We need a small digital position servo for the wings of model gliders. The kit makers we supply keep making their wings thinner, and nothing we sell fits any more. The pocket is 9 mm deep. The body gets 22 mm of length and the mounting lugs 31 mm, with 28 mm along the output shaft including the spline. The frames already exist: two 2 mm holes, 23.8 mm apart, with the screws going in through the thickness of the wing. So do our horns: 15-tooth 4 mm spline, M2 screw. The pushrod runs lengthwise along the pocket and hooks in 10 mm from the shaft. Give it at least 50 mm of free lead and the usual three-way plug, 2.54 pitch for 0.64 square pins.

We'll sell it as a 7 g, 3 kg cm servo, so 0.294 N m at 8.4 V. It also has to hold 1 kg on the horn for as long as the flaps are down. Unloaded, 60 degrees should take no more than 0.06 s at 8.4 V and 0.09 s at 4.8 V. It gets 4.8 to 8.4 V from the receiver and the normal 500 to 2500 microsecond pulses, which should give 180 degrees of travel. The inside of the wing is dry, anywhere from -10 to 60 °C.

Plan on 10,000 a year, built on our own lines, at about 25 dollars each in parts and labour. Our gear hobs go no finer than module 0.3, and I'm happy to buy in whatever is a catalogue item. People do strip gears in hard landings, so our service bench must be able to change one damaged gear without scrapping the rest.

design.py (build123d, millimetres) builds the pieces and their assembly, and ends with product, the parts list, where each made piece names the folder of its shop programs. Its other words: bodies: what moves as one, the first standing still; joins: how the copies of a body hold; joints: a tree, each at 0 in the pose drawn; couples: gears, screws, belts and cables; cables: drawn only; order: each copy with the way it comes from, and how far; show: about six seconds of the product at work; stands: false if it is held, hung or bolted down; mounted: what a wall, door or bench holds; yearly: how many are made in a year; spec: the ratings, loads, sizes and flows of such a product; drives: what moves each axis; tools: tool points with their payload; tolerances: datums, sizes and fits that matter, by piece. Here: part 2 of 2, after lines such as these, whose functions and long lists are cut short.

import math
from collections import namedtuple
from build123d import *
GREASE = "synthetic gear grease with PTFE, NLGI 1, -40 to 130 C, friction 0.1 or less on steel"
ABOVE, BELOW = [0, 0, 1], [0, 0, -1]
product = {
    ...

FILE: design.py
    "order": [
        {"put": ["Middle case-1"]},
        {"put": ["Lower bearing outer ring-1", "Lower bearing inner ring-1"], "from": ABOVE, "travel": 4},
        {"put": ["First gear pin-1", "Second gear pin-1"], "from": ABOVE, "travel": 4},
        {"group": "motor", "steps": [{"put": ["Motor-1", "Motor rotor-1"]}, {"put": ["Motor pinion-1"], "from": ABOVE, "travel": 4}]},
        {"put": ["@motor"], "from": BELOW, "travel": 14},
        {"put": ["Thrust washer-1", "Thrust washer-2"], "from": ABOVE, "travel": 9},
        # Each gear goes in with a film of grease on its teeth, in its bore and on its thrust faces, 15 mg in all
        {"put": ["Gear 1-1"], "from": ABOVE, "travel": 10, "grease": GREASE},
        {"put": ["Gear 2-1"], "from": ABOVE, "travel": 12, "grease": GREASE},
        # The fixture's guide pin stands up through the lower bearing and centres these two, until the output's shaft pushes it out
        {"put": ["Spacer-1"], "from": ABOVE, "travel": 13},
        {"put": ["Gear 3-1"], "from": ABOVE, "travel": 15, "grease": GREASE},
        {"put": ["Gear 4-1"], "from": ABOVE, "travel": 17, "grease": GREASE},
        {"put": ["Output gear-1"], "from": ABOVE, "travel": 27, "grease": GREASE},
        {"put": ["Shim-1", "Thrust washer-3"], "from": ABOVE, "travel": 33},
        {"group": "top", "steps": [{"put": ["Top case-1"]},
                                   {"put": ["Upper bearing outer ring-1", "Upper bearing inner ring-1"], "from": BELOW, "travel": 11}]},
        {"put": ["@top"], "from": ABOVE, "travel": 44},
        {"put": ["Potentiometer-1", "Potentiometer rotor-1"], "from": BELOW, "travel": 10},     # with the spline's end on the fixture
        {"put": ["Control board-1"], "from": BELOW, "travel": 15},      # it comes with the lead soldered on; legs and motor wires are soldered now
        {"put": ["Plug housing-1", "Plug contact-1", "Plug contact-2", "Plug contact-3"], "from": [0, 1, 0], "travel": 12},     # on that lead
        {"put": ["Lead grommet-1"], "path": [[0, 0, -1.5], [0, -10, 0]]},
        {"group": "cover", "steps": [{"put": ["Bottom cover-1"]}, {"put": ["Insulating film-1"], "from": ABOVE, "travel": 6}]},
        {"put": ["@cover"], "from": BELOW, "travel": 26},
        {"put": [f"Case screw-{k}" for k in (1, 2, 3, 4)], "from": BELOW, "travel": 38},
    ],
    "show": [
        {"move": {"output": 90}, "seconds": 1.2},
        {"move": {"output": -90}, "seconds": 2},
        {"move": {"output": 30}, "seconds": 1.2},
        {"move": {"output": -30}, "seconds": 0.8},
        {"move": {"output": 0}, "seconds": 0.8},
    ],
    "stands": False,
    "mounted": ["Top case-1"],
    "spec": {
        "grams": 8.2, "volts": 8.4,
        "mates": [["Output gear-1", "M2"], ["Top case-1", "holes 23.8"]],
        "loads": [{"joint": "output", "newton_metres": 0.294}],
    },
}
